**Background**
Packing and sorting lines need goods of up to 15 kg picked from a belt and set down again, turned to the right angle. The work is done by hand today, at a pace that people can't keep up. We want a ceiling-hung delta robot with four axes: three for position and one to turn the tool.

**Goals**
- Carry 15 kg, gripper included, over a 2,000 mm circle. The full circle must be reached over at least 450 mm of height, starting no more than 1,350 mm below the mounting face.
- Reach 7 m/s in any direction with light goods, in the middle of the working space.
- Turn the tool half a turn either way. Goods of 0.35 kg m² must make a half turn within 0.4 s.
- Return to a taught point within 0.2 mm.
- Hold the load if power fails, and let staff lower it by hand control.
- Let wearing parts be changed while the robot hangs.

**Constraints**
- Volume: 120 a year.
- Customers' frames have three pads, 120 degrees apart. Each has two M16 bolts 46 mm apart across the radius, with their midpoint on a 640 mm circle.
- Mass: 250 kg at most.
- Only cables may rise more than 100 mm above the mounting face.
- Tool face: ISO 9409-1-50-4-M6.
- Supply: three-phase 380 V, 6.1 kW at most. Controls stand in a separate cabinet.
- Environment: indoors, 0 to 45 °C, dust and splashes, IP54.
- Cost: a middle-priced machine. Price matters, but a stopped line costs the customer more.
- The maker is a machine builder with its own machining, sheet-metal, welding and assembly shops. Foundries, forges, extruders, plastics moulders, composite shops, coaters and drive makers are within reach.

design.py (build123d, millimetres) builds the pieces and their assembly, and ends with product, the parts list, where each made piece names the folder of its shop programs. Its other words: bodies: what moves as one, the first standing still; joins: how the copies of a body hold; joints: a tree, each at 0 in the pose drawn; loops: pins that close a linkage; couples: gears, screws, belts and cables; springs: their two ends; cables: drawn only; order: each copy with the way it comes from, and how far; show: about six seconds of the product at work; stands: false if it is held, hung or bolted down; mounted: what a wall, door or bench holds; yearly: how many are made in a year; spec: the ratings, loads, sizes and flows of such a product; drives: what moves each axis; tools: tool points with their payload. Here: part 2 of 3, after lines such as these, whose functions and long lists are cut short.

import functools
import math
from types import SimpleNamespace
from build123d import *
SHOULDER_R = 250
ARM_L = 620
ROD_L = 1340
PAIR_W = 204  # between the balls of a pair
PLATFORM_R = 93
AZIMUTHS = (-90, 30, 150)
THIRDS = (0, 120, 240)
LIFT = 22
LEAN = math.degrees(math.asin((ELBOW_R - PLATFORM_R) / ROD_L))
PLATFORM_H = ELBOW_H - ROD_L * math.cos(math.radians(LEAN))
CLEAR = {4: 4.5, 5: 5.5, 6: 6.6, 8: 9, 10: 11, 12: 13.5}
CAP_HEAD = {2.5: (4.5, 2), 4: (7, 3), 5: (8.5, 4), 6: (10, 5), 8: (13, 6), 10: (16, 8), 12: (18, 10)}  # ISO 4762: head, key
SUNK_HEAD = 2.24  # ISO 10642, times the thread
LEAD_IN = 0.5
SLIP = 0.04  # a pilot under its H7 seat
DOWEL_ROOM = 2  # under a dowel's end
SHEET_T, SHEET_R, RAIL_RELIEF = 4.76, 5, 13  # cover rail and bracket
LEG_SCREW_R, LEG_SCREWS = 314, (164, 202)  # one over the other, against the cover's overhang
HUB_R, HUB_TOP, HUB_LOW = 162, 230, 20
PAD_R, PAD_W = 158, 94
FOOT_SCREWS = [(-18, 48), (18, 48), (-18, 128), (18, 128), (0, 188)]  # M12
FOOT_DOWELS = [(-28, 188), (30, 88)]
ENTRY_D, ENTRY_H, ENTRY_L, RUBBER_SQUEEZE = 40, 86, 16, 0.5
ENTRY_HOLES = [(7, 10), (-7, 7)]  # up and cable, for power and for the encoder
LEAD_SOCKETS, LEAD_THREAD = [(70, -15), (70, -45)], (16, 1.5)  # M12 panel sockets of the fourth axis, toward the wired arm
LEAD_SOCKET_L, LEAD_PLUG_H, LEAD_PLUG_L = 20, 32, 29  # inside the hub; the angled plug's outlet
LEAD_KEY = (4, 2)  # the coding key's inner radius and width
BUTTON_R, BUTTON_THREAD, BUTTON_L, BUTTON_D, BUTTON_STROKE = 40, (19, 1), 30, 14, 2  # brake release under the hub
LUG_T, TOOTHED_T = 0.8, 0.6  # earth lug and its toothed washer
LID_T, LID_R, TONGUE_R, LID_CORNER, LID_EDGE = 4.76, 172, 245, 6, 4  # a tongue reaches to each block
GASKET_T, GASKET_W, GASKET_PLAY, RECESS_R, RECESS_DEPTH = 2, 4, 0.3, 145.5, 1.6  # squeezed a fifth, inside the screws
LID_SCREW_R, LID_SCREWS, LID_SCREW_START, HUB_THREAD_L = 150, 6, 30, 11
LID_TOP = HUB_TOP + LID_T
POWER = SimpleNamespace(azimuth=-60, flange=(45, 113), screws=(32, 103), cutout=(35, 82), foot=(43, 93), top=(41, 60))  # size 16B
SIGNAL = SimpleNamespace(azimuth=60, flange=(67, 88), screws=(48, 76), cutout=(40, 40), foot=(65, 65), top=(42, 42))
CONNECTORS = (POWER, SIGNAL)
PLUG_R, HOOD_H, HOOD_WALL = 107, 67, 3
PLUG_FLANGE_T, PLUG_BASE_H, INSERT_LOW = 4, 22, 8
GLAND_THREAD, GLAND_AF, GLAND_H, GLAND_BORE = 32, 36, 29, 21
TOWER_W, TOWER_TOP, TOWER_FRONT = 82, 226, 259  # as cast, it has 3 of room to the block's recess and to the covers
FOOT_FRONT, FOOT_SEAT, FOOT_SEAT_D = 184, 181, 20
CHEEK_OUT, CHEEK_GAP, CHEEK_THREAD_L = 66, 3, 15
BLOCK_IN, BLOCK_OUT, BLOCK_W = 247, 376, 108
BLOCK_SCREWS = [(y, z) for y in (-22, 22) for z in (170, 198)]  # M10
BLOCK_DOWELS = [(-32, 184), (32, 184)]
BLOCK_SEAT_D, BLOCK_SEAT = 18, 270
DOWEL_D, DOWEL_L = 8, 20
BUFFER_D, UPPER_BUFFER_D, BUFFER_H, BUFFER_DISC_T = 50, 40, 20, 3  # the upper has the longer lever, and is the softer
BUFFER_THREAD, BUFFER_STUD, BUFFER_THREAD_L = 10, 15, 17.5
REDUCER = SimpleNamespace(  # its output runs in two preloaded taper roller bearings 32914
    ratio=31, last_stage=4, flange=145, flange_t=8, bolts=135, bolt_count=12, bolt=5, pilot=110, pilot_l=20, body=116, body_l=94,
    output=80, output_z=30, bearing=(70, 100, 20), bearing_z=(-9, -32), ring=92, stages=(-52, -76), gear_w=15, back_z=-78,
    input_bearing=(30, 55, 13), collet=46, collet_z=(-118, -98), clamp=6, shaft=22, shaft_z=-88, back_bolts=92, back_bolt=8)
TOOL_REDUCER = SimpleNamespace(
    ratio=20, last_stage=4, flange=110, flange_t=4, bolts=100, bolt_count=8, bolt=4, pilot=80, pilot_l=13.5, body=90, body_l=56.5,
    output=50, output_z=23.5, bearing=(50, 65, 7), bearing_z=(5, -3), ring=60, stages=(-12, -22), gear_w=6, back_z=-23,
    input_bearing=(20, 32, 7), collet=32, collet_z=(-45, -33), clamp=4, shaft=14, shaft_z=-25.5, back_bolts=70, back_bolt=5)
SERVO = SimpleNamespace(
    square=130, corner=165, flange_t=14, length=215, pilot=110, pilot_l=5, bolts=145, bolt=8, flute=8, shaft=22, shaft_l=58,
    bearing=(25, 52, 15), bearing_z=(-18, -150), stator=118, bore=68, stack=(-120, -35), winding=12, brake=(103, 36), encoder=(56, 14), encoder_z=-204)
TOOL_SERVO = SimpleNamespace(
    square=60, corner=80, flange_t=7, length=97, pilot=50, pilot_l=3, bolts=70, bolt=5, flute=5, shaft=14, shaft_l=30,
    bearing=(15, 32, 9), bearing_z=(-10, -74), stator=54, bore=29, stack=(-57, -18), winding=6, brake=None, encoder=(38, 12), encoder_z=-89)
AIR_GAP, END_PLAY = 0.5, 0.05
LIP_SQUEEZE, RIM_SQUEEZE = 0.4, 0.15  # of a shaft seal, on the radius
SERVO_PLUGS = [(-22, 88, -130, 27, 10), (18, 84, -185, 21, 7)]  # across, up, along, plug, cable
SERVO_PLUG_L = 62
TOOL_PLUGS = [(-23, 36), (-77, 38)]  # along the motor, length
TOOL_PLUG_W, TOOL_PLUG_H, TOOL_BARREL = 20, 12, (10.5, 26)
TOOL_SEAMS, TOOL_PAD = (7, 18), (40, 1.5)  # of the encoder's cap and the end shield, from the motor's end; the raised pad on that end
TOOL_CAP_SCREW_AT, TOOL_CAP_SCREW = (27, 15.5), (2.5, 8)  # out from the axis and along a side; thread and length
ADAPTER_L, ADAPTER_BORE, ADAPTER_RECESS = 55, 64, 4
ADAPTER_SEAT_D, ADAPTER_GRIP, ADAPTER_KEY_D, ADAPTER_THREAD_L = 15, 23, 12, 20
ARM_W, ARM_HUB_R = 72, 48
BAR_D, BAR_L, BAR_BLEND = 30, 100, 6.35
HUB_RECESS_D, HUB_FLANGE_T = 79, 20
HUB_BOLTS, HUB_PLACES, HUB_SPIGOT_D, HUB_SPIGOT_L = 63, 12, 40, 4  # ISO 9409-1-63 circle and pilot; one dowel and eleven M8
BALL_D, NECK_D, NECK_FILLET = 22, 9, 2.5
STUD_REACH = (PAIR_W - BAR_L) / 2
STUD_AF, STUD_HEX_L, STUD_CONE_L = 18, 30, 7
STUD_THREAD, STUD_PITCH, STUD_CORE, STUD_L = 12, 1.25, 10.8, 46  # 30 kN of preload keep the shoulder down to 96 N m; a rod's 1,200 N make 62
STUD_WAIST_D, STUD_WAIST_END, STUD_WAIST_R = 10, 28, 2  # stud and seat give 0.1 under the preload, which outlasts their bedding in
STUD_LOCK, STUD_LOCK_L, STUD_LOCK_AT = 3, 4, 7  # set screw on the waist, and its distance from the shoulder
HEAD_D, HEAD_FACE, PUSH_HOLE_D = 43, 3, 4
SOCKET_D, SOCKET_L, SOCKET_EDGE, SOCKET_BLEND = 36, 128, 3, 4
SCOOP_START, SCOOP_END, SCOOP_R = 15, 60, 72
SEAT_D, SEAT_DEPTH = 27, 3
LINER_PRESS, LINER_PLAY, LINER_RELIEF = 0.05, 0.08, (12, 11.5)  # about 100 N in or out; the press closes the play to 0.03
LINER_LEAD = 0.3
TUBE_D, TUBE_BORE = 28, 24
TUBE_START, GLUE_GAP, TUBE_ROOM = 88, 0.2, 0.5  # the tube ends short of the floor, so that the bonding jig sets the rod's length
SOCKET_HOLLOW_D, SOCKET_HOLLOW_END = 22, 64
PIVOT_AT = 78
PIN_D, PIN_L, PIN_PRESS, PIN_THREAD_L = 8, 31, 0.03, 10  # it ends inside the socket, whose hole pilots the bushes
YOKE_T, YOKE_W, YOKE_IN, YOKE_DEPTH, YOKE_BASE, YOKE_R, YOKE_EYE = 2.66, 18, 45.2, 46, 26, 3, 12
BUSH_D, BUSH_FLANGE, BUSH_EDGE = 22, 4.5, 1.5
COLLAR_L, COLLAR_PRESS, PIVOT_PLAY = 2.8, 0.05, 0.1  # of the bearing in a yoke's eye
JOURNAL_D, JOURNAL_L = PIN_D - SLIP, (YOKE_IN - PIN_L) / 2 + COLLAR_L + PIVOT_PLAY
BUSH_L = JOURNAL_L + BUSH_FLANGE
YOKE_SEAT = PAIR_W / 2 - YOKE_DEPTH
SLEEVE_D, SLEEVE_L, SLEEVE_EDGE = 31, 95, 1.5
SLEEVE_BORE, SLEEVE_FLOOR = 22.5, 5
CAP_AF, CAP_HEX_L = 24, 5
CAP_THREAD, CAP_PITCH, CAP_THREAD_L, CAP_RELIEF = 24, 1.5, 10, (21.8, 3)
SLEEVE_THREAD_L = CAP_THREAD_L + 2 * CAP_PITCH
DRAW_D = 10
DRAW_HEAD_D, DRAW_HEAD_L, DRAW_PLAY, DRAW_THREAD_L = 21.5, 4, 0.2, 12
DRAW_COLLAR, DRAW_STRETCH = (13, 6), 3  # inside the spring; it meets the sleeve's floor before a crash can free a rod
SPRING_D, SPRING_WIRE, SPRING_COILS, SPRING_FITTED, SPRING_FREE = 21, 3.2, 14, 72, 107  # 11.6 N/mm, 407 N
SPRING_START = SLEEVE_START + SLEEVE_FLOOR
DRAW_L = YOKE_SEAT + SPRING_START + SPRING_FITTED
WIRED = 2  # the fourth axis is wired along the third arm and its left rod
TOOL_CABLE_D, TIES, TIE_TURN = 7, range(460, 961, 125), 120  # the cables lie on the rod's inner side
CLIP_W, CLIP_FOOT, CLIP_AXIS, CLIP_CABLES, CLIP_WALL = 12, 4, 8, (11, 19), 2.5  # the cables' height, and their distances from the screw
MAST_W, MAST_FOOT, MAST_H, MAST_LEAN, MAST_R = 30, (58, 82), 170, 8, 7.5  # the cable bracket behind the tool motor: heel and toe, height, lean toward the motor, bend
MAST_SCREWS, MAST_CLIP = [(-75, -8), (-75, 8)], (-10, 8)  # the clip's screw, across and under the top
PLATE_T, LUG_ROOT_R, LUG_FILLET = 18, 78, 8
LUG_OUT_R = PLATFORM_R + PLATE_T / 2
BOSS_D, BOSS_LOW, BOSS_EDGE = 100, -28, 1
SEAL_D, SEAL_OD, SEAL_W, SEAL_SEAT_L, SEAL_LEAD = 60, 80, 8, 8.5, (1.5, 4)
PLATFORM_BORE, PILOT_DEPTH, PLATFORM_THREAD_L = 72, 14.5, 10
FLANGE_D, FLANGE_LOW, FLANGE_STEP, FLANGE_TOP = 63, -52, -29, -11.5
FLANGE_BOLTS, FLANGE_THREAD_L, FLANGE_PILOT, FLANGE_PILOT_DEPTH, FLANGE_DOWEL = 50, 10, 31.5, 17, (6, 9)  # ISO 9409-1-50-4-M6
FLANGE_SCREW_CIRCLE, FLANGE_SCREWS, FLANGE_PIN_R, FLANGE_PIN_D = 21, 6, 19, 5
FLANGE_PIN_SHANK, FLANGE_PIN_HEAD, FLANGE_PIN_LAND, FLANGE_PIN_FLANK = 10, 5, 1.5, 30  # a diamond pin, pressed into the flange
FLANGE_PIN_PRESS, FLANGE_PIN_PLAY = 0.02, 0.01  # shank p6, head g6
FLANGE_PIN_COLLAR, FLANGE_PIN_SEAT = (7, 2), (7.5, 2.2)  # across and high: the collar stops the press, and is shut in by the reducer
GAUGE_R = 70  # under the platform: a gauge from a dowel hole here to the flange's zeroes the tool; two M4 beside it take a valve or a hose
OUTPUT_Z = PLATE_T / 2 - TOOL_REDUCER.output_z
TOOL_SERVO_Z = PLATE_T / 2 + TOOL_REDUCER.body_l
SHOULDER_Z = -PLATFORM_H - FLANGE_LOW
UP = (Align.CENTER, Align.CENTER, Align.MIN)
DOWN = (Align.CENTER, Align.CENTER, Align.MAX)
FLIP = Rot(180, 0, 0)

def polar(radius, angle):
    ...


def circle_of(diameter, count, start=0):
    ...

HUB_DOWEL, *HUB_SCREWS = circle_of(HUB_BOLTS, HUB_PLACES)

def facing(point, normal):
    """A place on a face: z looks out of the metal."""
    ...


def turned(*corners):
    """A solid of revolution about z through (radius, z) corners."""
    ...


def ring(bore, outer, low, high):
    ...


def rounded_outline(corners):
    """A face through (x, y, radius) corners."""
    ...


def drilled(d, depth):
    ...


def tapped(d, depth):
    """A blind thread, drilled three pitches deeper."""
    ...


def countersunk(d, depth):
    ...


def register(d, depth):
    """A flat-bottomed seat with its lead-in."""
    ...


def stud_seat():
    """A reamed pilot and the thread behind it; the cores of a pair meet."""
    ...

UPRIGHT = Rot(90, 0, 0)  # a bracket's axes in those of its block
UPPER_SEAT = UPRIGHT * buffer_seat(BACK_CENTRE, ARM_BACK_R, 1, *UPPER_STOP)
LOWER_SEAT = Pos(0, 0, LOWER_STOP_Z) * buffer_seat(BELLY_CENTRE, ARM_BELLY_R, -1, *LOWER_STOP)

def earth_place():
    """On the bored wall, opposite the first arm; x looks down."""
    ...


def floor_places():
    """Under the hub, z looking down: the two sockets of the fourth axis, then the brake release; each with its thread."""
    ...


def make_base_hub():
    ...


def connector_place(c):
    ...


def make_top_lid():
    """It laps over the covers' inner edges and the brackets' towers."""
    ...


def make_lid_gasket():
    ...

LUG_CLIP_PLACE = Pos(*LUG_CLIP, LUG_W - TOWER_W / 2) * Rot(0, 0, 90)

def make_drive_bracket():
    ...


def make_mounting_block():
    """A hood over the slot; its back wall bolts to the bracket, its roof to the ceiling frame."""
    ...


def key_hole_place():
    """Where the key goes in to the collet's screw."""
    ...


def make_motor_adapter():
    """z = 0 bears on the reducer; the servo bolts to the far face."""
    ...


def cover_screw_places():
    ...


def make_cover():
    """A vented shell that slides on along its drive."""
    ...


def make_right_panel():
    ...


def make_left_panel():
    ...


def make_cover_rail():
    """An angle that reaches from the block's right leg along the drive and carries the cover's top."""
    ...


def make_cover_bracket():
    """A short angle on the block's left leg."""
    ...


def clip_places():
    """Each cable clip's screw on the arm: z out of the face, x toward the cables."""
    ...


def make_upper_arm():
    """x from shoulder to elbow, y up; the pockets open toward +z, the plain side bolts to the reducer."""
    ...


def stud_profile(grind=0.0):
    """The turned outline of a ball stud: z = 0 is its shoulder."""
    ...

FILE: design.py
def make_ball_stud():
    with BuildPart() as stud:
        with BuildSketch(Plane.XZ):
            with BuildLine():
                add(stud_profile())
                Line((0, STUD_REACH + BALL_D / 2), (0, -STUD_L))
            make_face()
        revolve(axis=Axis.Z)
        with BuildSketch():
            Circle(BALL_D / 2)
            RegularPolygon(STUD_AF / 2, 6, major_radius=False, mode=Mode.SUBTRACT)
        extrude(amount=STUD_HEX_L + STUD_CONE_L, mode=Mode.SUBTRACT)
    return stud.part


def scoop_edge():
    """The face of the cup and the scoop under it, as (across, along)."""
    with BuildLine() as edge:
        Line((HEAD_FACE, -HEAD_D / 2 - 1), (HEAD_FACE, SCOOP_START))
        RadiusArc((HEAD_FACE, SCOOP_START), (SOCKET_D / 2 + 1, SCOOP_END), SCOOP_R)
    return edge.line


def cup(diameter):
    """A round bottom behind a band: the liner's back, and its seat. z looks out of the cup."""
    r, pole = diameter / 2, -SEAT_DEPTH - SEAT_D / 2
    with BuildPart() as solid:
        with BuildSketch(Plane.XZ):
            with BuildLine():
                Polyline((0, pole), (0, HEAD_FACE), (r, HEAD_FACE), (r, pole + r))
                RadiusArc((r, pole + r), (0, pole), r)
            make_face()
        revolve(axis=Axis.Z)
    return solid.part


BLEND_CENTRE = Vector(SOCKET_D / 2 + SOCKET_BLEND, math.sqrt((HEAD_D / 2 + SOCKET_BLEND) ** 2 - (SOCKET_D / 2 + SOCKET_BLEND) ** 2))  # between head and sleeve
BLEND_START = BLEND_CENTRE.normalized() * HEAD_D / 2


def make_socket():
    """The ball's centre is the origin; z runs into the tube, the cup opens toward +x."""
    head, body = HEAD_D / 2, SOCKET_D / 2
    with BuildPart() as socket:
        with BuildSketch(Plane.XZ):
            with BuildLine():
                ThreePointArc((0, -head), (head, 0), BLEND_START)
                RadiusArc(BLEND_START, (body, BLEND_CENTRE.Y), SOCKET_BLEND)
                Polyline((body, BLEND_CENTRE.Y), (body, SOCKET_L - SOCKET_EDGE), (body - SOCKET_EDGE, SOCKET_L), (0, SOCKET_L), (0, -head))
            make_face()
        revolve(axis=Axis.Z)
        with Locations((0, 0, SOCKET_L)):
            add(register(TUBE_D + GLUE_GAP, SOCKET_L - TUBE_START), mode=Mode.SUBTRACT)
            add(drilled(SOCKET_HOLLOW_D, SOCKET_L - SOCKET_HOLLOW_END), mode=Mode.SUBTRACT)
        with BuildSketch(Plane.XZ):
            with BuildLine():
                add(scoop_edge())
                Polyline((body + 1, SCOOP_END), (HEAD_D, SCOOP_END), (HEAD_D, -head - 1), (HEAD_FACE, -head - 1))
            make_face()
        extrude(amount=HEAD_D, both=True, mode=Mode.SUBTRACT)
        with Locations(Plane.YZ):
            add(cup(SEAT_D), mode=Mode.SUBTRACT)
            with Locations((0, 0, HEAD_FACE)):
                add(register(SEAT_D, HEAD_FACE), mode=Mode.SUBTRACT)
            Cylinder(PUSH_HOLE_D / 2, HEAD_D, align=DOWN, mode=Mode.SUBTRACT)
        with Locations(facing((0, 0, PIVOT_AT), (0, 1, 0))):
            Cylinder(PIN_D / 2, HEAD_D, mode=Mode.SUBTRACT)
    return socket.part


def make_liner():
    """Its band runs straight on past the ball's middle, as far as the stud's swing allows. A rod's 1,200 N press it with about 20 MPa,
    and their friction, at 0.2, stays under what the spring seats it with at full swing. A pin through the socket's back pushes it out."""
    bore = (BALL_D + LINER_PLAY) / 2
    with BuildPart() as liner:
        add(cup(SEAT_D + LINER_PRESS))
        Sphere(bore, mode=Mode.SUBTRACT)
        add(turned((0, 0), (bore, 0), (bore, HEAD_FACE - LINER_LEAD), (bore + LINER_LEAD, HEAD_FACE), (0, HEAD_FACE)), mode=Mode.SUBTRACT)
        Cylinder(LINER_RELIEF[0] / 2, LINER_RELIEF[1], align=DOWN, mode=Mode.SUBTRACT)
    return liner.part


def make_tube():
    return ring(TUBE_BORE, TUBE_D, TUBE_START + TUBE_ROOM, ROD_L - TUBE_START - TUBE_ROOM)


def make_pivot_pin():
    with BuildPart() as pin:
        Cylinder((PIN_D + PIN_PRESS) / 2, PIN_L)
        chamfer(pin.edges().filter_by(GeomType.CIRCLE), LEAD_IN)
        with Locations(Pos(0, 0, PIN_L / 2), FLIP * Pos(0, 0, PIN_L / 2)):
            add(tapped(4, PIN_THREAD_L), mode=Mode.SUBTRACT)
    return pin.part


def make_pivot_bush():
    """Its journal enters the socket's reamed hole and is screwed against the end of the pin."""
    journal = JOURNAL_D / 2
    with BuildPart() as bush:
        add(turned((0, 0), (journal - LEAD_IN, 0), (journal, LEAD_IN), (journal, JOURNAL_L), (0, JOURNAL_L)))
        with Locations((0, 0, JOURNAL_L)):
            Cylinder(BUSH_D / 2, BUSH_FLANGE, align=UP)
        fillet(bush.faces().sort_by(Axis.Z)[-1].edges(), BUSH_EDGE)
        with Locations((0, 0, BUSH_L)):
            add(countersunk(4, BUSH_L), mode=Mode.SUBTRACT)
    return bush.part


def make_yoke_bearing():
    """Pressed into a yoke's eye from inside, it turns on the bush's journal. z = 0 lies on the yoke."""
    with BuildPart() as bearing:
        Cylinder(BUSH_D / 2, BUSH_FLANGE, align=DOWN)
        Cylinder((YOKE_EYE + COLLAR_PRESS) / 2, COLLAR_L, align=UP)
        chamfer(bearing.faces().sort_by(Axis.Z)[-1].edges(), LEAD_IN)
        Hole((PIN_D + PIVOT_PLAY) / 2)
    return bearing.part


def make_yoke():
    """A strip bent four times by 45 degrees; z = 0 is its back."""
    base, leg = YOKE_BASE / 2, YOKE_IN / 2
    knee, mitre, end = YOKE_T + leg - base, YOKE_T * math.tan(math.radians(22.5)), YOKE_DEPTH + YOKE_W / 2
    inside = [(base, YOKE_T, YOKE_R), (leg, knee, YOKE_R), (leg, end, 0)]
    outside = [(leg + YOKE_T, end, 0), (leg + YOKE_T, knee - mitre, YOKE_R + YOKE_T), (base + mitre, 0, YOKE_R + YOKE_T)]
    half = inside + outside
    with BuildPart() as yoke:
        with BuildSketch(Plane.XZ):
            add(rounded_outline([(-x, z, r) for x, z, r in half] + half[::-1]))
        extrude(amount=YOKE_W / 2, both=True)
        with BuildSketch(Plane.YZ):
            with Locations((0, YOKE_DEPTH)):
                Rectangle(YOKE_W + 2, YOKE_W, align=(Align.CENTER, Align.MIN))
                Circle(YOKE_W / 2, mode=Mode.SUBTRACT)
                Circle(YOKE_EYE / 2)
        extrude(amount=YOKE_IN, both=True, mode=Mode.SUBTRACT)
        Hole(CLEAR[6] / 2)
    return yoke.part


def make_spring_sleeve():
    with BuildPart() as sleeve:
        Cylinder(SLEEVE_D / 2, SLEEVE_L, align=UP)
        chamfer(sleeve.edges().filter_by(GeomType.CIRCLE), SLEEVE_EDGE)
        Hole((DRAW_D + DRAW_PLAY) / 2)
        with Locations((0, 0, SLEEVE_L)):
            Cylinder(SLEEVE_BORE / 2, SLEEVE_L - SLEEVE_FLOOR, align=DOWN, mode=Mode.SUBTRACT)
            Cylinder(CAP_THREAD / 2, SLEEVE_THREAD_L, align=DOWN, mode=Mode.SUBTRACT)
    return sleeve.part


def make_sleeve_cap():
    thread, root, relief = CAP_THREAD / 2, CAP_RELIEF[0] / 2, CAP_RELIEF[1]
    with BuildPart() as cap:
        with BuildSketch():
            RegularPolygon(CAP_AF / 2, 6, major_radius=False)
        extrude(amount=CAP_HEX_L)
        add(turned((0, 0), (root, 0), (root, -relief), (thread, -relief), (thread, 1 - CAP_THREAD_L), (thread - 1, -CAP_THREAD_L), (0, -CAP_THREAD_L)))
        Hole(6 / 2)
    return cap.part


def make_draw_rod():
    with BuildPart() as rod:
        Cylinder(DRAW_D / 2, DRAW_L, align=UP)
        with Locations((0, 0, DRAW_L)):
            Cylinder(DRAW_HEAD_D / 2, DRAW_HEAD_L, align=UP)
        with Locations((0, 0, YOKE_SEAT + SPRING_START + DRAW_STRETCH)):
            Cylinder(DRAW_COLLAR[0] / 2, DRAW_COLLAR[1], align=UP)
        chamfer(rod.faces().sort_by(Axis.Z)[0].edges(), LEAD_IN)
        with Locations(FLIP):
            add(tapped(6, DRAW_THREAD_L), mode=Mode.SUBTRACT)
    return rod.part


def make_spring():
    with BuildPart() as spring:
        Cylinder(SPRING_D / 2, SPRING_FITTED, align=UP)
        Hole(SPRING_D / 2 - SPRING_WIRE)
    return spring.part


# ================================================================ platform
def platform_outline():
    lug = [(LUG_ROOT_R, -BAR_L / 2, LUG_FILLET), (LUG_OUT_R, -BAR_L / 2, 0), (LUG_OUT_R, BAR_L / 2, 0), (LUG_ROOT_R, BAR_L / 2, LUG_FILLET)]
    return rounded_outline([(*tuple(Vector(x, y).rotate(Axis.Z, angle))[:2], r) for angle in THIRDS for x, y, r in lug])


def platform_stud_places():
    return [Rot(0, 0, angle) * Plane((PLATFORM_R, side * BAR_L / 2, 0), (1, 0, 0), (0, side, 0)).location for angle in THIRDS for side in (-1, 1)]


def platform_lock_places():
    return [Rot(0, 0, angle) * Pos(PLATFORM_R, side * (BAR_L / 2 - STUD_LOCK_AT), 0) * FLIP for angle in THIRDS for side in (-1, 1)]


GAUGE_HOLE, *SPARE_HOLES = [Pos(*polar(GAUGE_R, angle), -PLATE_T / 2) * FLIP for angle in THIRDS]


def make_platform():
    with BuildPart() as platform:
        with BuildSketch():
            add(platform_outline())
        extrude(amount=PLATE_T / 2, both=True)
        Cylinder(BOSS_D / 2, -BOSS_LOW, align=DOWN)
        chamfer(platform.faces().sort_by(Axis.Z)[0].edges(), BOSS_EDGE)
        Hole(PLATFORM_BORE / 2)
        with Locations((0, 0, PLATE_T / 2)):
            add(register(TOOL_REDUCER.pilot, PILOT_DEPTH), mode=Mode.SUBTRACT)
            with PolarLocations(TOOL_REDUCER.bolts / 2, TOOL_REDUCER.bolt_count, 180 / TOOL_REDUCER.bolt_count):
                add(tapped(TOOL_REDUCER.bolt, PLATFORM_THREAD_L), mode=Mode.SUBTRACT)
        with Locations(Pos(0, 0, BOSS_LOW) * FLIP):
            add(register(SEAL_OD, SEAL_SEAT_L), mode=Mode.SUBTRACT)
        with Locations(*platform_stud_places()):
            add(stud_seat(), mode=Mode.SUBTRACT)
        with Locations(*platform_lock_places()):
            Cylinder(STUD_LOCK / 2, PLATE_T / 2, align=UP, mode=Mode.SUBTRACT)
        with Locations(GAUGE_HOLE):
            add(drilled(*FLANGE_DOWEL), mode=Mode.SUBTRACT)
        with Locations(*SPARE_HOLES, *[(*at, PLATE_T / 2) for at in MAST_SCREWS]):
            add(tapped(4, PLATFORM_THREAD_L), mode=Mode.SUBTRACT)
    return platform.part


MAST = Pos(-MAST_FOOT[0], 0, PLATE_T / 2) * Rot(0, MAST_LEAN, 0)  # at the heel; z runs up the face toward the motor
MAST_CLIP_PLACE = MAST * Plane((-SHEET_T, MAST_CLIP[0], MAST_H - MAST_CLIP[1]), (0, 1, 0), (-1, 0, 0)).location


def make_cable_bracket():
    """Holds the motor's two leads above the room that the rods sweep, so that the plugs take no pull."""
    heel, toe = MAST_FOOT
    low, mitre = PLATE_T / 2, SHEET_T * math.tan(math.radians(45 - MAST_LEAN / 2))
    top = [(MAST * Pos(x, 0, MAST_H)).position for x in (0, -SHEET_T)]
    with BuildPart() as bracket:
        with BuildSketch(Plane.XZ):
            add(rounded_outline([(-toe, low, 0), (-heel, low, MAST_R + SHEET_T), *[(p.X, p.Z, 0) for p in top], (-heel - mitre, low + SHEET_T, MAST_R), (-toe, low + SHEET_T, 0)]))
        extrude(amount=MAST_W / 2, both=True)
        with Locations(*[(*at, low) for at in MAST_SCREWS]):
            Cylinder(CLEAR[4] / 2, SHEET_T, align=UP, mode=Mode.SUBTRACT)
        with Locations(MAST_CLIP_PLACE):
            Cylinder(4 / 2, SHEET_T, align=DOWN, mode=Mode.SUBTRACT)
    return bracket.part


FLANGE_PIN_PLACE = Pos(FLANGE_PIN_R, 0, OUTPUT_Z - FLANGE_PIN_SEAT[1])


def make_tool_flange():
    """Its face is ISO 9409-1-50-4-M6; the lip seal runs on its neck."""
    face, neck = FLANGE_D / 2, SEAL_D / 2
    with BuildPart() as flange:
        add(turned((0, FLANGE_LOW), (face - BOSS_EDGE, FLANGE_LOW), (face, FLANGE_LOW + BOSS_EDGE), (face, FLANGE_STEP), (neck, FLANGE_STEP), (neck, FLANGE_TOP - SEAL_LEAD[1]), (neck - SEAL_LEAD[0], FLANGE_TOP), (0, FLANGE_TOP)))
        with Locations((0, 0, FLANGE_TOP)):
            add(register(TOOL_REDUCER.output, FLANGE_TOP - OUTPUT_Z), mode=Mode.SUBTRACT)
        with Locations(FLANGE_PIN_PLACE):
            Cylinder(FLANGE_PIN_SEAT[0] / 2, FLANGE_PIN_SEAT[1], align=UP, mode=Mode.SUBTRACT)
            add(drilled(FLANGE_PIN_D, FLANGE_PIN_SHANK + DOWEL_ROOM), mode=Mode.SUBTRACT)
        with PolarLocations(FLANGE_SCREW_CIRCLE / 2, FLANGE_SCREWS, 180 / FLANGE_SCREWS):
            Cylinder(CLEAR[5] / 2, -FLANGE_LOW, align=DOWN, mode=Mode.SUBTRACT)
        with Locations(Pos(0, 0, FLANGE_LOW) * FLIP):
            add(register(FLANGE_PILOT, FLANGE_PILOT_DEPTH), mode=Mode.SUBTRACT)
            with PolarLocations(FLANGE_BOLTS / 2, 4, 45):
                add(tapped(6, FLANGE_THREAD_L), mode=Mode.SUBTRACT)
            with Locations((FLANGE_BOLTS / 2, 0)):
                add(drilled(*FLANGE_DOWEL), mode=Mode.SUBTRACT)
    return flange.part


# ================================================================ bought reducers; their teeth are left off
def make_reducer_case(g):
    """Housing with the ring gear, mounting flange and pilot."""
    pilot, back = (g.pilot - SLIP) / 2, -g.body_l
    seat, low = g.input_bearing[1] / 2, g.back_z - g.input_bearing[2]
    with BuildPart() as case:
        add(turned((g.bearing[1] / 2, g.pilot_l), (pilot - LEAD_IN, g.pilot_l), (pilot, g.pilot_l - LEAD_IN), (pilot, 0), (g.flange / 2, 0), (g.flange / 2, -g.flange_t),
                   ((g.body - SLIP) / 2, -g.flange_t), ((g.body - SLIP) / 2, back), (seat - 2, back), (seat - 2, low), (seat, low), (seat, g.back_z),
                   (g.ring / 2, g.back_z), (g.ring / 2, g.bearing_z[1]), (g.bearing[1] / 2, g.bearing_z[1])))
        add(ring(g.bearing[1] - 4, g.bearing[1], g.bearing_z[1] + g.bearing[2], g.bearing_z[0]))  # rib between the outer rings
        with Locations(Pos(0, 0, -g.flange_t) * FLIP):
            with PolarLocations(g.bolts / 2, g.bolt_count, 180 / g.bolt_count):
                add(countersunk(g.bolt, g.flange_t) if g is TOOL_REDUCER else drilled(CLEAR[g.bolt], g.flange_t), mode=Mode.SUBTRACT)
        with Locations((0, 0, back)):
            with PolarLocations(g.back_bolts / 2, 4, 45):
                Cylinder(g.back_bolt / 2, back_thread(g), align=UP, mode=Mode.SUBTRACT)
            if g is TOOL_REDUCER:  # the servo's seat and the room of the collet
                Cylinder(TOOL_SERVO.pilot / 2, TOOL_SERVO.pilot_l + 1, align=UP, mode=Mode.SUBTRACT)
                Cylinder(g.collet / 2 + 5, g.collet_z[1] - back + 1, align=UP, mode=Mode.SUBTRACT)
        if g is TOOL_REDUCER:
            with Locations(clamp_screw(g)):
                Cylinder(g.clamp, g.body, align=UP, mode=Mode.SUBTRACT)
    return case.part


def back_thread(g):
    return 1.5 * g.back_bolt + 3


def gear_sizes(g, stage):
    """Diameters of sun and planet in the output stage (0) or the input stage (1)."""
    sun = g.ring / ((g.last_stage, g.ratio / g.last_stage)[stage] - 1)
    return sun, (g.ring - sun) / 2


def planets(g, stage):
    sun, planet = gear_sizes(g, stage)
    with BuildPart() as gears:
        with Locations((0, 0, g.stages[stage])):
            with PolarLocations((sun + planet) / 2, 3):
                Cylinder(planet / 2 - 0.2, g.gear_w, align=UP)
                Cylinder(planet / 6, g.gear_w + 2, align=UP)
    return gears.part

def make_reducer_output(g):
    """The one-piece carrier and output flange, with the planets of the last stage."""
    deck, shaft, journal = g.stages[0] + g.gear_w + 1, (g.output - SLIP) / 2, g.bearing[0]
    inner = g.bearing_z[0] + g.bearing[2]
    with BuildPart() as output:
        add(turned((0, deck), ((journal - SLIP) / 2, deck), ((journal - SLIP) / 2, inner), (shaft, inner), (shaft, g.output_z - LEAD_IN), (shaft - LEAD_IN, g.output_z), (0, g.output_z)))
        add(planets(g, 0))
        add(ring(journal - 2, journal + 4, inner, inner + 0.8))  # shoulder and lock nut, drawn up on the inner rings
        add(ring(journal - 2, journal + 4, deck, g.bearing_z[1]))
        with Locations((0, 0, g.output_z)):
            bolt, depth, spots = output_threads(g)
            with Locations(*spots):
                Cylinder(bolt / 2, depth, align=DOWN, mode=Mode.SUBTRACT)
            if g is REDUCER:
                add(register(HUB_SPIGOT_D, HUB_SPIGOT_L + 2), mode=Mode.SUBTRACT)
                with Locations(HUB_DOWEL):
                    Cylinder(DOWEL_D / 2, DOWEL_L / 2, align=DOWN, mode=Mode.SUBTRACT)
            else:
                with Locations((FLANGE_PIN_R, 0)):
                    Cylinder(FLANGE_PIN_D / 2, FLANGE_PIN_HEAD + 1, align=DOWN, mode=Mode.SUBTRACT)
    return output.part


def output_threads(g):
    if g is REDUCER:
        return 8, 18, HUB_SCREWS
    return 5, 13, circle_of(FLANGE_SCREW_CIRCLE, FLANGE_SCREWS, 180 / FLANGE_SCREWS)


def make_reducer_stage(g):
    """The first stage's planets and carrier, with the sun of the last stage."""
    deck, sun, top = g.stages[1] + g.gear_w + 1, gear_sizes(g, 0)[0] / 2, g.stages[0] + g.gear_w + 1 - END_PLAY
    with BuildPart() as stage:
        add(planets(g, 1))
        add(turned((0, deck), (g.ring / 2 - 3, deck), (g.ring / 2 - 3, g.stages[0] - 1), (sun, g.stages[0] - 1), (sun, top), (0, top)))
    return stage.part


def clamp_screw(g):
    return facing(((g.shaft + g.collet) / 4 - 1, g.clamp, sum(g.collet_z) / 2), (0, 1, 0))


def make_reducer_input(g):
    """The sun shaft, with a slit collet for the motor shaft."""
    low, high = g.collet_z
    sun, journal, top = gear_sizes(g, 1)[0] / 2, (g.input_bearing[0] - SLIP) / 2, g.stages[1] + g.gear_w + 1 - END_PLAY
    with BuildPart() as shaft:
        add(turned((g.shaft / 2, low), (g.collet / 2, low), (g.collet / 2, high), (journal, high), (journal, g.back_z), (sun, g.back_z), (sun, top), (0, top), (0, g.shaft_z), (g.shaft / 2, g.shaft_z)))
        with Locations((0, 0, low)):
            Box(g.collet, 1.5, high - low, align=(Align.MIN, Align.CENTER, Align.MIN), mode=Mode.SUBTRACT)
        with Locations(clamp_screw(g)):
            Cylinder(CAP_HEAD[g.clamp][0] / 2 + 0.3, g.collet, align=UP, mode=Mode.SUBTRACT)
            Cylinder(CLEAR[g.clamp] / 2, g.clamp, align=DOWN, mode=Mode.SUBTRACT)
            Cylinder(g.clamp / 2, g.collet, align=DOWN, mode=Mode.SUBTRACT)
    return shaft.part


def make_bearing(bore, outer, width):
    """Two rings and the row between them, as one body."""
    wall = (outer - bore) / 2
    with BuildPart() as bearing:
        Cylinder(outer / 2, width, align=UP)
        Hole(bore / 2)
        for z in (0, width * 0.9):
            add(ring(bore + 0.6 * wall, outer - 0.6 * wall, z, z + width * 0.1), mode=Mode.SUBTRACT)
    return bearing.part


def make_lip_seal(bore, outer, width):
    """Type A: z = 0 is the air side."""
    r, h = bore / 2 - LIP_SQUEEZE, (outer - bore) / 2 + LIP_SQUEEZE + RIM_SQUEEZE
    section = [(0.93, 0), (1, 0.1), (1, 0.9), (0.93, 1), (0.76, 1), (0.72, 0.28), (0.24, 0.28), (0.29, 0.88), (0.18, 0.95), (0, 0.72), (0.16, 0.28), (0.18, 0)]
    return turned(*[(r + a * h, b * width) for a, b in section])


# ================================================================ bought servos
def make_servo_frame(m):
    bore, outer, width = m.bearing
    front, rear = m.bearing_z
    corner = polar(m.bolts / 2, 45)[0] - m.flute
    with BuildPart() as frame:
        with BuildSketch():
            Rectangle(m.square, m.square)
            Circle(m.corner / 2, mode=Mode.INTERSECT)
        extrude(amount=-m.length)
        chamfer(frame.faces().sort_by(Axis.Z)[0].edges(), 1)
        with BuildSketch(Plane.XY.offset(-m.flange_t)):  # flutes over the four bolts
            with GridLocations(2 * corner + m.square / 2, 2 * corner + m.square / 2, 2, 2):
                RectangleRounded(m.square / 2, m.square / 2, m.flute - 0.5)
        extrude(amount=-m.length, mode=Mode.SUBTRACT)
        Cylinder((m.pilot - SLIP) / 2, m.pilot_l, align=UP)
        with PolarLocations(m.bolts / 2, 4, 45):
            Cylinder(CLEAR[m.bolt] / 2, m.flange_t, align=DOWN, mode=Mode.SUBTRACT)
        add(turned((0, m.pilot_l), (bore / 2 + 0.5, m.pilot_l), (bore / 2 + 0.5, front + width), (outer / 2, front + width), (outer / 2, front), (m.stator / 2, front),
                   (m.stator / 2, rear + width), (outer / 2, rear + width), (outer / 2, rear), (m.stator / 2, rear), (m.stator / 2, 4 - m.length), (0, 4 - m.length)), mode=Mode.SUBTRACT)
        if m is SERVO:  # angled sockets for power with brake, and for the encoder
            for x, y, z, plug, _ in SERVO_PLUGS:
                with Locations((x, m.square / 2, z)):
                    Box(plug, y - m.square / 2 + plug / 2, plug, align=(Align.CENTER, Align.MIN, Align.MAX))
        else:
            for seam in TOOL_SEAMS:
                with BuildSketch(Plane.XY.offset(seam - m.length)):
                    Rectangle(m.square + 1, m.square + 1)
                    Rectangle(m.square - 1, m.square - 1, mode=Mode.SUBTRACT)
                extrude(amount=0.6, mode=Mode.SUBTRACT)
            with BuildSketch(Plane.XY.offset(-m.length)):
                RectangleRounded(TOOL_PAD[0], TOOL_PAD[0], 2 * m.flute)
            extrude(amount=-TOOL_PAD[1])
            with Locations(*cap_screw_places()):  # each head lies in a notch
                Cylinder(TOOL_CAP_SCREW[0] + 1, TOOL_SEAMS[1], align=UP, mode=Mode.SUBTRACT)
                Cylinder(TOOL_CAP_SCREW[0] / 2, TOOL_CAP_SCREW[1] + 2, align=DOWN, mode=Mode.SUBTRACT)
    return frame.part


def cap_screw_places():
    """Each side has a screw of the encoder's cap at one end, and one of the end shield at the other."""
    out, along = TOOL_CAP_SCREW_AT
    return [Rot(0, 0, 90 * k) * Pos(out, hand * along, seam - 1 - TOOL_SERVO.length) * FLIP for seam, hand in zip(TOOL_SEAMS, (-1, 1)) for k in range(4)]


def make_servo_stator(m):
    low, high = m.stack
    with BuildPart() as stator:
        add(ring(m.bore, m.stator, low, high))
        add(ring(m.bore + 4, m.stator - 8, low - m.winding, high + m.winding))
    return stator.part


def make_servo_rotor(m):
    journal, magnets = (m.bearing[0] - SLIP) / 2, m.bore / 2 - AIR_GAP
    front, rear = m.bearing_z[0], m.bearing_z[1] + m.bearing[2]
    return turned((0, m.shaft_l), (m.shaft / 2 - LEAD_IN, m.shaft_l), (m.shaft / 2, m.shaft_l - LEAD_IN), (m.shaft / 2, 0), (journal, 0), (journal, front - 0.05), (journal + 2, front - 0.05),
                  (journal + 2, m.stack[1]), (magnets, m.stack[1]), (magnets, m.stack[0]), (journal + 2, m.stack[0]), (journal + 2, rear + 0.05), (journal, rear + 0.05),
                  (journal, m.encoder_z + m.encoder[1] + 1), (4.5, m.encoder_z + m.encoder[1] + 1), (4.5, m.encoder_z + 3), (0, m.encoder_z + 3))


def make_servo_brake():
    """Spring-applied, released by 24 V: armature plate and disc against the end shield, then the magnet body."""
    outer, length = SERVO.brake
    face = SERVO.bearing_z[1]
    with BuildPart() as brake:
        add(ring(SERVO.bearing[0] + 0.2, outer, face - length, face))
        add(ring(outer - 16, outer, face - 9, face - 4), mode=Mode.SUBTRACT)
        add(ring(SERVO.bearing[0], SERVO.bearing[1], face - 2, face), mode=Mode.SUBTRACT)
    return brake.part


def make_servo_encoder(m):
    """Multi-turn absolute encoder: its body and its board, on three posts."""
    outer, length = m.encoder
    base = m.bearing_z[1] - (m.brake[1] if m.brake else 0)
    with BuildPart() as encoder:
        add(ring(9.2, outer - 8, m.encoder_z + 3, m.encoder_z + length))
        with Locations((0, 0, m.encoder_z)):
            Cylinder(outer / 2, 1.6, align=UP)
            with PolarLocations(outer / 2 - 2.5, 3):
                Cylinder(2, base - m.encoder_z, align=UP)
    return encoder.part


def make_servo_plug(plug, cable):
    """A round plug with its coupling nut; the cable leaves along +z."""
    r = plug / 2
    return turned((0, 0), (r, 0), (r, 18), (r - 2, 20), (r - 2, SERVO_PLUG_L - 14), (r - 1, SERVO_PLUG_L - 14), (r - 1, SERVO_PLUG_L - 3), (r - 4, SERVO_PLUG_L),
                  (cable / 2, SERVO_PLUG_L), (cable / 2, SERVO_PLUG_L - 15), (0, SERVO_PLUG_L - 15))


def make_tool_servo_plug(length):
    """A low keyed plug with a barrel across it; z = 0 lies on the motor, the cable leaves along +x."""
    barrel, across = TOOL_BARREL
    with BuildPart() as plug:
        with BuildSketch():
            RectangleRounded(TOOL_PLUG_W, length, 2)
        extrude(amount=TOOL_PLUG_H - 4)
        with Locations((0, -length / 6)):
            Box(TOOL_PLUG_W - 2, length / 2, TOOL_PLUG_H, align=UP)
        chamfer(plug.faces().sort_by(Axis.Z)[-1].edges(), 1.5)
        with Locations((0, length / 3, 0)):  # latch
            Box(TOOL_PLUG_W / 2, length / 6, TOOL_PLUG_H - 1, align=UP)
        with Locations(facing((across / 2, -length / 6, TOOL_PLUG_H / 2), (1, 0, 0))):
            Cylinder(barrel / 2, across, align=DOWN)
            Cylinder(TOOL_CABLE_D / 2, 4, align=DOWN, mode=Mode.SUBTRACT)
    return plug.part


# ================================================================ connectors and cable fittings
def make_connector_socket(c):
    """Bulkhead housing with its contact insert."""
    with BuildPart() as socket:
        with BuildSketch():
            RectangleRounded(*c.flange, 5)
            with GridLocations(*c.screws, 2, 2):
                Circle(CLEAR[4] / 2, mode=Mode.SUBTRACT)
        extrude(amount=PLUG_FLANGE_T)
        with BuildSketch():
            RectangleRounded(*c.foot, 4)
        extrude(amount=PLUG_BASE_H)
        with Locations((0, 0, -LID_T - INSERT_LOW)):
            Box(c.cutout[0] - 3, c.cutout[1] - 3, LID_T + INSERT_LOW + PLUG_BASE_H + 14, align=UP)
    return socket.part


def make_connector_hood(c):
    """Its latch, its contacts and the cable to the cabinet are left off"""
    def body(wall, height):
        with BuildPart() as solid:
            for z in (0, height):
                with BuildSketch(Plane.XY.offset(z)):
                    Rectangle(*[low + (top - low) * z / HOOD_H - 2 * wall for low, top in zip(c.foot, c.top)])
            loft()
        return solid.part

    with BuildPart() as hood:
        add(body(0, HOOD_H))
        fillet(hood.edges().filter_by(lambda e: e.center().Z > 1), 2.5)
        add(body(HOOD_WALL, HOOD_H - 9), mode=Mode.SUBTRACT)
        Hole(GLAND_THREAD / 2)
    return hood.part


def lead_key():
    inner, width = LEAD_KEY
    with BuildPart() as key:
        with Locations((inner, 0, 8)):
            Box(3, width, 8, align=(Align.MIN, Align.CENTER, Align.MIN))
    return key.part


def make_lead_socket():
    """M12 panel socket: z = 0 seals on the hub, the plug comes from +z. Its contacts are left off"""
    thread = LEAD_THREAD[0] / 2
    with BuildPart() as socket:
        add(turned((0, -LEAD_SOCKET_L), (5, -LEAD_SOCKET_L), (5, -10), (thread, -10), (thread, 0), (10, 0), (10, 4), (6, 4), (6, 16), (0, 16)))
        add(lead_key(), mode=Mode.SUBTRACT)
    return socket.part


def make_lead_plug():
    """Angled M12 plug with its coupling nut, moulded on the lead, which leaves along +x."""
    with BuildPart() as plug:
        add(turned((6, 5), (9.5, 5), (9.5, 18), (8, 19), (8, LEAD_PLUG_H + 6), (6, LEAD_PLUG_H + 8), (0, LEAD_PLUG_H + 8), (0, 16), (6, 16)))
        add(lead_key())
        with Locations(facing((LEAD_PLUG_L, 0, LEAD_PLUG_H), (1, 0, 0))):
            Cylinder(5.5, LEAD_PLUG_L, align=DOWN)
            Cylinder(TOOL_CABLE_D / 2, 4, align=DOWN, mode=Mode.SUBTRACT)
    return plug.part


def make_release_case():
    """Push-button, 19 mm: z = 0 seals on the hub. Its contacts and spring are left off"""
    thread, bore = BUTTON_THREAD[0] / 2, BUTTON_D / 2 + 0.1
    return turned((0, -BUTTON_L), (thread - 2, -BUTTON_L), (thread - 2, -18), (thread, -18), (thread, 0), (11, 0), (11, 1), (10, 2), (bore, 2), (bore, -4), (bore + 1, -4),
                  (bore + 1, -6 - BUTTON_STROKE), (0, -6 - BUTTON_STROKE))


def make_release_button():
    r = BUTTON_D / 2
    return turned((0, -6), (r + 0.9, -6), (r + 0.9, -4), (r, -4), (r, 2), (0, 2))


def make_cable_gland():
    corner = GLAND_AF / math.sqrt(3)
    with BuildPart() as gland:
        add(turned((GLAND_BORE / 2, -8), (GLAND_THREAD / 2, -8), (GLAND_THREAD / 2, 0), (corner, 0), (corner, 6), (GLAND_AF / 2 - 2, 8), (GLAND_AF / 2 - 2, 10), (corner, 12),
                   (corner, GLAND_H - 7), (GLAND_AF / 2 - 1, GLAND_H - 2), (GLAND_BORE / 2 + 3, GLAND_H), (GLAND_BORE / 2, GLAND_H)))
        with BuildSketch(Plane.XY.offset(-8)):
            RegularPolygon(GLAND_AF / 2, 6, major_radius=False)
        extrude(amount=GLAND_H + 8, mode=Mode.INTERSECT)
    return gland.part


def make_cable_entry():
    """Wrapped round its two cables and pressed in from inside the hub, up to the bracket; it grips them."""
    with BuildPart() as entry:
        Cylinder(ENTRY_D / 2 + RUBBER_SQUEEZE, ENTRY_L, align=DOWN)
        chamfer(entry.edges().filter_by(GeomType.CIRCLE), 1)
        for up, cable in ENTRY_HOLES:
            with Locations((0, up)):
                Hole(cable / 2)
    return entry.part


def make_blanking_plug(hole):
    """Shuts the hole through which a collet is tightened."""
    shank, head = hole / 2 + RUBBER_SQUEEZE, hole / 2 + 1.5
    return turned((0, 1.5), (head, 1.5), (head, 0), (shank, 0), (shank, -7), (shank - 1, -8), (0, -8))


def make_earth_lug():
    with BuildPart() as lug:
        with BuildSketch():
            Circle(9.5 / 2)
            Rectangle(18, 3.4, align=(Align.MIN, Align.CENTER))
            Circle(5.3 / 2, mode=Mode.SUBTRACT)
        extrude(amount=LUG_T)
        with Locations(facing((15, 0, 2.5), (1, 0, 0))):
            Cylinder(2.45, 10.5, align=UP)
    return lug.part


def make_cable_clip():
    """The screw is the origin; two cables run along y on the +x side. It is drawn shut, its holes as wide as the cables."""
    reach = TOOL_CABLE_D / 2 + CLIP_WALL
    near, far, top = CLIP_CABLES[0] - reach, CLIP_CABLES[1] + reach, CLIP_AXIS + reach
    with BuildPart() as clip:
        with BuildSketch(Plane.XZ):
            add(rounded_outline([(-near, 0, 0), (far, 0, 2), (far, top, 5), (near, top, 5), (near, CLIP_FOOT, 0), (-near, CLIP_FOOT, 0)]))
            with Locations(*[(x, CLIP_AXIS) for x in CLIP_CABLES]):
                Circle(TOOL_CABLE_D / 2, mode=Mode.SUBTRACT)
        extrude(amount=CLIP_W / 2, both=True)
        Hole(CLEAR[4] / 2)
    return clip.part


TIE_CABLES = [(side * (TOOL_CABLE_D / 2 + 0.1), (TUBE_D + TOOL_CABLE_D) / 2 - 0.3) for side in (1, -1)]


def make_cable_tie():
    """Drawn round the tube and the two cables on its +y side."""
    def loop(t):
        top = TIE_CABLES[1][1] + TOOL_CABLE_D / 2 + t
        with BuildSketch() as face:
            Circle(TUBE_D / 2 + t)
            Polygon((-11.4 - t, 8), (11.4 + t, 8), (6 + t, top), (-6 - t, top), align=None)
        return face.sketch

    with BuildPart() as tie:
        with BuildSketch():
            add(loop(1.1))
            with Locations((0, TIE_CABLES[1][1] + TOOL_CABLE_D / 2)):
                Rectangle(6, 4.5, align=(Align.CENTER, Align.MIN))
            add(loop(0), mode=Mode.SUBTRACT)
        extrude(amount=3.6 / 2, both=True)
    return tie.part


# ================================================================ standard parts
def make_stop_buffer(d):
    """Polyurethane, bonded to a steel disc with a stud; drawn as one body"""
    with BuildPart() as buffer:
        Cylinder(BUFFER_THREAD / 2, BUFFER_STUD, align=DOWN)
        Cylinder(d / 2 - 1, BUFFER_DISC_T, align=UP)
        with Locations((0, 0, BUFFER_DISC_T)):
            Cylinder(d / 2, BUFFER_H - BUFFER_DISC_T, align=UP)
        fillet(buffer.edges().sort_by(Axis.Z)[-1], 2)
    return buffer.part


def hex_socket(key, top, depth):
    with BuildPart() as socket:
        with BuildSketch(Plane.XY.offset(top)):
            RegularPolygon(key / 2, 6, major_radius=False)
        extrude(amount=-depth)
    return socket.part


def shank(d, length):
    tip = min(0.12 * d, 0.6)
    return (0, -length), (d / 2 - tip, -length), (d / 2, tip - length)


def make_cap_screw(d, length):
    head, key = CAP_HEAD[d]
    with BuildPart() as screw:
        add(turned(*shank(d, length), (d / 2, 0), (head / 2, 0), (head / 2, 0.9 * d), (head / 2 - 0.1 * d, d), (0, d)))
        add(hex_socket(key, d, 0.55 * d), mode=Mode.SUBTRACT)
    return screw.part


def make_sunk_screw(d, length):
    head = SUNK_HEAD * d / 2
    with BuildPart() as screw:
        add(turned(*shank(d, length), (d / 2, d / 2 - head), (head, 0), (0, 0)))
        add(hex_socket({4: 2.5, 5: 3}[d], 0, 0.44 * d), mode=Mode.SUBTRACT)
    return screw.part


def make_button_screw(d, length):
    head, height, key = {4: (7.6, 2.2, 2.5), 5: (9.5, 2.75, 3), 6: (10.5, 3.3, 4)}[d]
    with BuildPart() as screw:
        with BuildSketch(Plane.XZ):
            with BuildLine():
                Polyline((0.62 * key, height), (0, height), *shank(d, length), (d / 2, 0), (head / 2, 0), (head / 2, 0.15 * height))
                RadiusArc((head / 2, 0.15 * height), (0.62 * key, height), -0.6 * head)
            make_face()
        revolve(axis=Axis.Z)
        add(hex_socket(key, height, 0.6 * height), mode=Mode.SUBTRACT)
    return screw.part


def make_set_screw():
    with BuildPart() as screw:
        add(turned(*shank(STUD_LOCK, STUD_LOCK_L), (STUD_LOCK / 2, 0), (0, 0)))
        add(hex_socket(1.5, 0, 1.2), mode=Mode.SUBTRACT)
    return screw.part


def make_toothed_washer():
    """DIN 6797 A 5.3, pressed flat."""
    with BuildPart() as washer:
        with BuildSketch():
            Circle(10 / 2)
            Circle(5.3 / 2, mode=Mode.SUBTRACT)
            with PolarLocations(10 / 2, 8):
                Rectangle(2.4, 1.4, mode=Mode.SUBTRACT)
        extrude(amount=TOOTHED_T)
    return washer.part


def make_dowel(d, length):
    with BuildPart() as dowel:
        Cylinder(d / 2, length, align=UP)
        chamfer(dowel.edges().filter_by(GeomType.CIRCLE), 0.1 * d)
    return dowel.part


def make_diamond_pin():
    """z = 0 is the underside of its collar. The head is relieved to two lands, on y, so that it clocks the flange and leaves the centring to the pilot."""
    root, head, land = (FLANGE_PIN_D + FLANGE_PIN_PRESS) / 2, (FLANGE_PIN_D - FLANGE_PIN_PLAY) / 2, FLANGE_PIN_LAND / 2
    collar, foot, slope = FLANGE_PIN_COLLAR[0] / 2, FLANGE_PIN_COLLAR[1], math.tan(math.radians(FLANGE_PIN_FLANK))
    point = math.sqrt(head**2 - land**2) + land / slope  # where two flanks would meet
    waist, top = point * slope, foot + FLANGE_PIN_HEAD
    with BuildPart() as pin:
        add(turned((0, -FLANGE_PIN_SHANK), (root - LEAD_IN, -FLANGE_PIN_SHANK), (root, LEAD_IN - FLANGE_PIN_SHANK), (root, 0),
                   (collar, 0), (collar, foot), (head, foot), (head, top - LEAD_IN), (head - LEAD_IN, top), (0, top)))
        with BuildSketch(Plane.XY.offset(foot)):
            Circle(FLANGE_PIN_D)
            Polygon((waist, 0), (0, point), (-waist, 0), (0, -point), align=None, mode=Mode.SUBTRACT)
        extrude(amount=FLANGE_PIN_HEAD, mode=Mode.SUBTRACT)
    return pin.part


# ================================================================ places
SIDES = (-1, 1)
SECTORS = [Pos(0, 0, SHOULDER_Z) * Rot(0, 0, angle) for angle in AZIMUTHS]  # x outward, y to the drive side
CENTRE = SECTORS[0]
BRACKETS = [s * UPRIGHT for s in SECTORS]
SHOULDERS = [b * Pos(SHOULDER_R, 0, 0) for b in BRACKETS]
ARMS = [s * Rot(0, 0, LIFT) for s in SHOULDERS]
REDUCERS = [s * Pos(0, 0, -CHEEK_OUT) for s in SHOULDERS]
ADAPTERS = [r * Pos(0, 0, -REDUCER.body_l) for r in REDUCERS]
SERVOS = [a * Pos(0, 0, -ADAPTER_L) for a in ADAPTERS]
COVERS = [s * Rot(0, 0, 60) for s in SECTORS]
PLUGS = [CENTRE * Pos(0, 0, LID_TOP) * connector_place(c) for c in CONNECTORS]
ENTRIES = [s * Plane.YZ.offset(PAD_R).location * Pos(0, ENTRY_H) for s in SECTORS]
*LEAD_PLACES, RELEASE = [CENTRE * place for place, _ in floor_places()]
EARTH = CENTRE * earth_place()
PAIRS = [s * Pos(PLATFORM_R, 0, PLATFORM_H) * Rot(0, LEAN, 0) for s in SECTORS]  # z up the rods
RODS = [p * Pos(0, side * PAIR_W / 2, 0) for p in PAIRS for side in SIDES]
SOCKETS = [rod * end * Rot(0, 0, -90 * SIDES[k % 2] * way) for k, rod in enumerate(RODS) for end, way in ((Pos(), 1), (Pos(0, 0, ROD_L) * FLIP, -1))]
PIVOTS = [s * Pos(0, 0, PIVOT_AT) * Rot(90, 0, 0) for s in SOCKETS]
PIVOT_ENDS = [p * turn for p in PIVOTS for turn in (Pos(), FLIP)]
UNITS = [p * Plane((0, 0, z), (0, 0, 1), (0, hand, 0)).location  # z from draw rod to cap: the lower unit to the right, the upper to the left
         for p in PAIRS for z, hand in ((PIVOT_AT, 1), (ROD_L - PIVOT_AT, -1))]
YOKES = [u * turn * Pos(0, 0, YOKE_SEAT) * Rot(0, 0, 90) for u in UNITS for turn in (FLIP, Pos())]
ELBOW_STUDS = [a * Pos(ARM_L, 0, 0) * turn * Pos(0, 0, BAR_L / 2) for a in ARMS for turn in (Pos(), FLIP)]
ELBOW_LOCKS = [a * facing((ARM_L, 0, -side * (BAR_L / 2 - STUD_LOCK_AT)), (0, 1, 0)) for a in ARMS for side in SIDES]
PLATFORM = CENTRE * Pos(0, 0, PLATFORM_H)
TOOL_GEAR = PLATFORM * Pos(0, 0, PLATE_T / 2) * FLIP
TOOL_MOTOR = PLATFORM * Pos(0, 0, TOOL_SERVO_Z) * FLIP
TOOL_PLUG_PLACES = [TOOL_MOTOR * Plane((0, -TOOL_SERVO.square / 2, z), (-1, 0, 0), (0, -1, 0)).location for z, _ in TOOL_PLUGS]
CLIPS = [BRACKETS[WIRED] * LUG_CLIP_PLACE, *[ARMS[WIRED] * place for place in clip_places()], PLATFORM * MAST_CLIP_PLACE]
TIE_PLACES = [RODS[2 * WIRED] * Pos(0, 0, z) * Rot(0, 0, TIE_TURN) for z in TIES]


if __name__ == "__main__":
    bracket, block, cover, arm, adapter = make_drive_bracket(), make_mounting_block(), make_cover(), make_upper_arm(), make_motor_adapter()
    right_panel, left_panel, rail, cover_bracket = make_right_panel(), make_left_panel(), make_cover_rail(), make_cover_bracket()
    stud, socket, liner, tube = make_ball_stud(), make_socket(), make_liner(), make_tube()
    pin, bush, yoke_bearing, yoke = make_pivot_pin(), make_pivot_bush(), make_yoke_bearing(), make_yoke()
    sleeve, cap, draw_rod, spring = make_spring_sleeve(), make_sleeve_cap(), make_draw_rod(), make_spring()
    case, output, stage, sun = (make(REDUCER) for make in (make_reducer_case, make_reducer_output, make_reducer_stage, make_reducer_input))
    output_bearing, input_bearing, reducer_seal = make_bearing(*REDUCER.bearing), make_bearing(*REDUCER.input_bearing), make_lip_seal(REDUCER.output, REDUCER.bearing[1], SEAL_W)
    frame, stator, rotor, encoder = (make(SERVO) for make in (make_servo_frame, make_servo_stator, make_servo_rotor, make_servo_encoder))
    brake, servo_bearing = make_servo_brake(), make_bearing(*SERVO.bearing)
    power_plug, encoder_plug = (make_servo_plug(*p[3:]) for p in SERVO_PLUGS)
    tool_bearing, tool_servo_bearing = make_bearing(*TOOL_REDUCER.bearing), make_bearing(*TOOL_SERVO.bearing)
    gland, entry, clip, tie, lead_socket, lead_plug = make_cable_gland(), make_cable_entry(), make_cable_clip(), make_cable_tie(), make_lead_socket(), make_lead_plug()
    buffer, upper_buffer = make_stop_buffer(BUFFER_D), make_stop_buffer(UPPER_BUFFER_D)
    dowel, lock, adapter_plug = make_dowel(DOWEL_D, DOWEL_L), make_set_screw(), make_blanking_plug(ADAPTER_KEY_D)
    m12x40, m10x30, m8x35, m8x30, m6x16, m5x30, m5x20, m5x16 = (make_cap_screw(*size) for size in ((12, 40), (10, 30), (8, 35), (8, 30), (6, 16), (5, 30), (5, 20), (5, 16)))
    sunk_m4x10, sunk_m4x12, sunk_m4x20, sunk_m5 = (make_sunk_screw(*size) for size in ((4, 10), (4, 12), (4, 20), (5, 12)))
    button_m4x8, button_m4x12, button_m6 = (make_button_screw(*size) for size in ((4, 8), (4, 12), (6, 12)))
    cap_screw, lock_top = make_cap_screw(*TOOL_CAP_SCREW), Pos(0, 0, STUD_WAIST_D / 2 + STUD_LOCK_L)

    assembly = Compound(children=[
        CENTRE * make_base_hub(),  # Base hub-1
        CENTRE * Pos(0, 0, HUB_TOP - RECESS_DEPTH) * make_lid_gasket(),  # Lid gasket-1
        CENTRE * Pos(0, 0, HUB_TOP) * make_top_lid(),  # Top lid-1
        *[CENTRE * Pos(*at, LID_TOP) * sunk_m5 for at in circle_of(2 * LID_SCREW_R, LID_SCREWS, LID_SCREW_START)],  # Lid screw
        PLUGS[0] * make_connector_socket(POWER),  # Power socket-1
        PLUGS[0] * Pos(0, 0, PLUG_BASE_H) * make_connector_hood(POWER),  # Power hood-1
        PLUGS[1] * make_connector_socket(SIGNAL),  # Signal socket-1
        PLUGS[1] * Pos(0, 0, PLUG_BASE_H) * make_connector_hood(SIGNAL),  # Signal hood-1
        *[p * Pos(0, 0, PLUG_BASE_H + HOOD_H) * gland for p in PLUGS],  # Cable gland
        *[p * at * Pos(0, 0, PLUG_FLANGE_T) * button_m4x8 for p, c in zip(PLUGS, CONNECTORS) for at in GridLocations(*c.screws, 2, 2)],  # Connector screw
        LEAD_PLACES[0] * lead_socket,  # Power lead socket-1
        LEAD_PLACES[0] * lead_plug,  # Power lead plug-1
        LEAD_PLACES[1] * lead_socket,  # Encoder lead socket-1
        LEAD_PLACES[1] * lead_plug,  # Encoder lead plug-1
        RELEASE * make_release_case(),  # Brake release case-1
        RELEASE * make_release_button(),  # Brake release button-1
        EARTH * make_earth_lug(),  # Earth lug-1
        EARTH * Pos(0, 0, LUG_T) * make_toothed_washer(),  # Earth washer-1
        EARTH * Pos(0, 0, LUG_T + TOOTHED_T) * make_button_screw(5, 10),  # Earth screw-1
        *[at * entry for at in ENTRIES],  # Cable entry
        *[b * bracket for b in BRACKETS],  # Drive bracket
        *[s * facing((PAD_R - DOWEL_L / 2, *at), (1, 0, 0)) * dowel for s in SECTORS for at in FOOT_DOWELS],  # Bracket dowel
        *[s * facing((FOOT_SEAT, *at), (1, 0, 0)) * m12x40 for s in SECTORS for at in FOOT_SCREWS],  # Bracket screw
        *[s * block for s in SECTORS],  # Mounting block
        *[s * facing((TOWER_FRONT - DOWEL_L / 2, *at), (1, 0, 0)) * dowel for s in SECTORS for at in BLOCK_DOWELS],  # Block dowel
        *[s * facing((BLOCK_SEAT, *at), (1, 0, 0)) * m10x30 for s in SECTORS for at in BLOCK_SCREWS],  # Block screw
        *[b * LOWER_SEAT * buffer for b in BRACKETS],  # Stop buffer
        *[s * UPPER_SEAT * upper_buffer for s in SECTORS],  # Upper stop buffer
        *[r * case for r in REDUCERS],  # Reducer case
        *[r * Rot(0, 0, LIFT) * output for r in REDUCERS],  # Reducer output
        *[r * stage for r in REDUCERS],  # Reducer first stage
        *[r * sun for r in REDUCERS],  # Reducer input
        *[r * Pos(0, 0, z) * output_bearing for r in REDUCERS for z in REDUCER.bearing_z],  # Reducer output bearing
        *[r * Pos(0, 0, REDUCER.back_z) * FLIP * input_bearing for r in REDUCERS],  # Reducer input bearing
        *[r * Pos(0, 0, REDUCER.pilot_l) * FLIP * reducer_seal for r in REDUCERS],  # Reducer seal
        *[r * clamp_screw(REDUCER) * m6x16 for r in REDUCERS],  # Collet screw
        *[r * Pos(*at, -REDUCER.flange_t) * FLIP * m5x20 for r in REDUCERS for at in circle_of(REDUCER.bolts, REDUCER.bolt_count, 180 / REDUCER.bolt_count)],  # Reducer screw
        *[a * adapter for a in ADAPTERS],  # Motor adapter
        *[a * Pos(*at, -ADAPTER_GRIP) * FLIP * m8x35 for a in ADAPTERS for at in circle_of(REDUCER.back_bolts, 4, 45)],  # Adapter screw
        *[a * key_hole_place() * adapter_plug for a in ADAPTERS],  # Adapter plug
        *[m * frame for m in SERVOS],  # Servo frame
        *[m * stator for m in SERVOS],  # Servo stator
        *[m * rotor for m in SERVOS],  # Servo rotor
        *[m * Pos(0, 0, z) * servo_bearing for m in SERVOS for z in SERVO.bearing_z],  # Servo bearing
        *[m * brake for m in SERVOS],  # Servo brake
        *[m * encoder for m in SERVOS],  # Servo encoder

        *[m * Pos(*SERVO_PLUGS[0][:3]) * power_plug for m in SERVOS],  # Servo power plug
        *[m * Pos(*SERVO_PLUGS[1][:3]) * encoder_plug for m in SERVOS],  # Servo encoder plug
        *[m * Pos(*at, -SERVO.flange_t) * FLIP * m8x30 for m in SERVOS for at in circle_of(SERVO.bolts, 4, 45)],  # Servo screw
        *[s * rail for s in SECTORS],  # Cover rail
        *[s * cover_bracket for s in SECTORS],  # Cover bracket
        *[s * facing((LEG_SCREW_R, side * (BLOCK_W / 2 + SHEET_T), z), (0, side, 0)) * button_m6 for s in SECTORS for side in SIDES for z in LEG_SCREWS],  # Rail screw
        *[c * cover for c in COVERS],  # Cover
        *[c * at * sunk_m4x10 for c in COVERS for at in cover_screw_places()],  # Cover screw
        *[s * right_panel for s in SECTORS],  # Right panel
        *[s * Rot(0, 0, 120) * left_panel for s in SECTORS],  # Left panel
        *[a * arm for a in ARMS],  # Upper arm
        *[a * Pos(*HUB_DOWEL, -ARM_W / 2 - DOWEL_L / 2) * dowel for a in ARMS],  # Arm dowel
        *[a * Pos(*at, HUB_FLANGE_T - ARM_W / 2) * m8x35 for a in ARMS for at in HUB_SCREWS],  # Arm screw
        *[at * stud for at in ELBOW_STUDS + [PLATFORM * p for p in platform_stud_places()]],  # Ball stud
        *[at * lock_top * lock for at in ELBOW_LOCKS + [PLATFORM * p for p in platform_lock_places()]],  # Stud set screw
        *[at * clip for at in CLIPS],  # Cable clip
        *[at * Pos(0, 0, CLIP_FOOT) * button_m4x12 for at in CLIPS],  # Clip screw
        *[r * tube for r in RODS],  # Tube
        *[s * socket for s in SOCKETS],  # Socket
        *[s * Plane.YZ.location * liner for s in SOCKETS],  # Liner
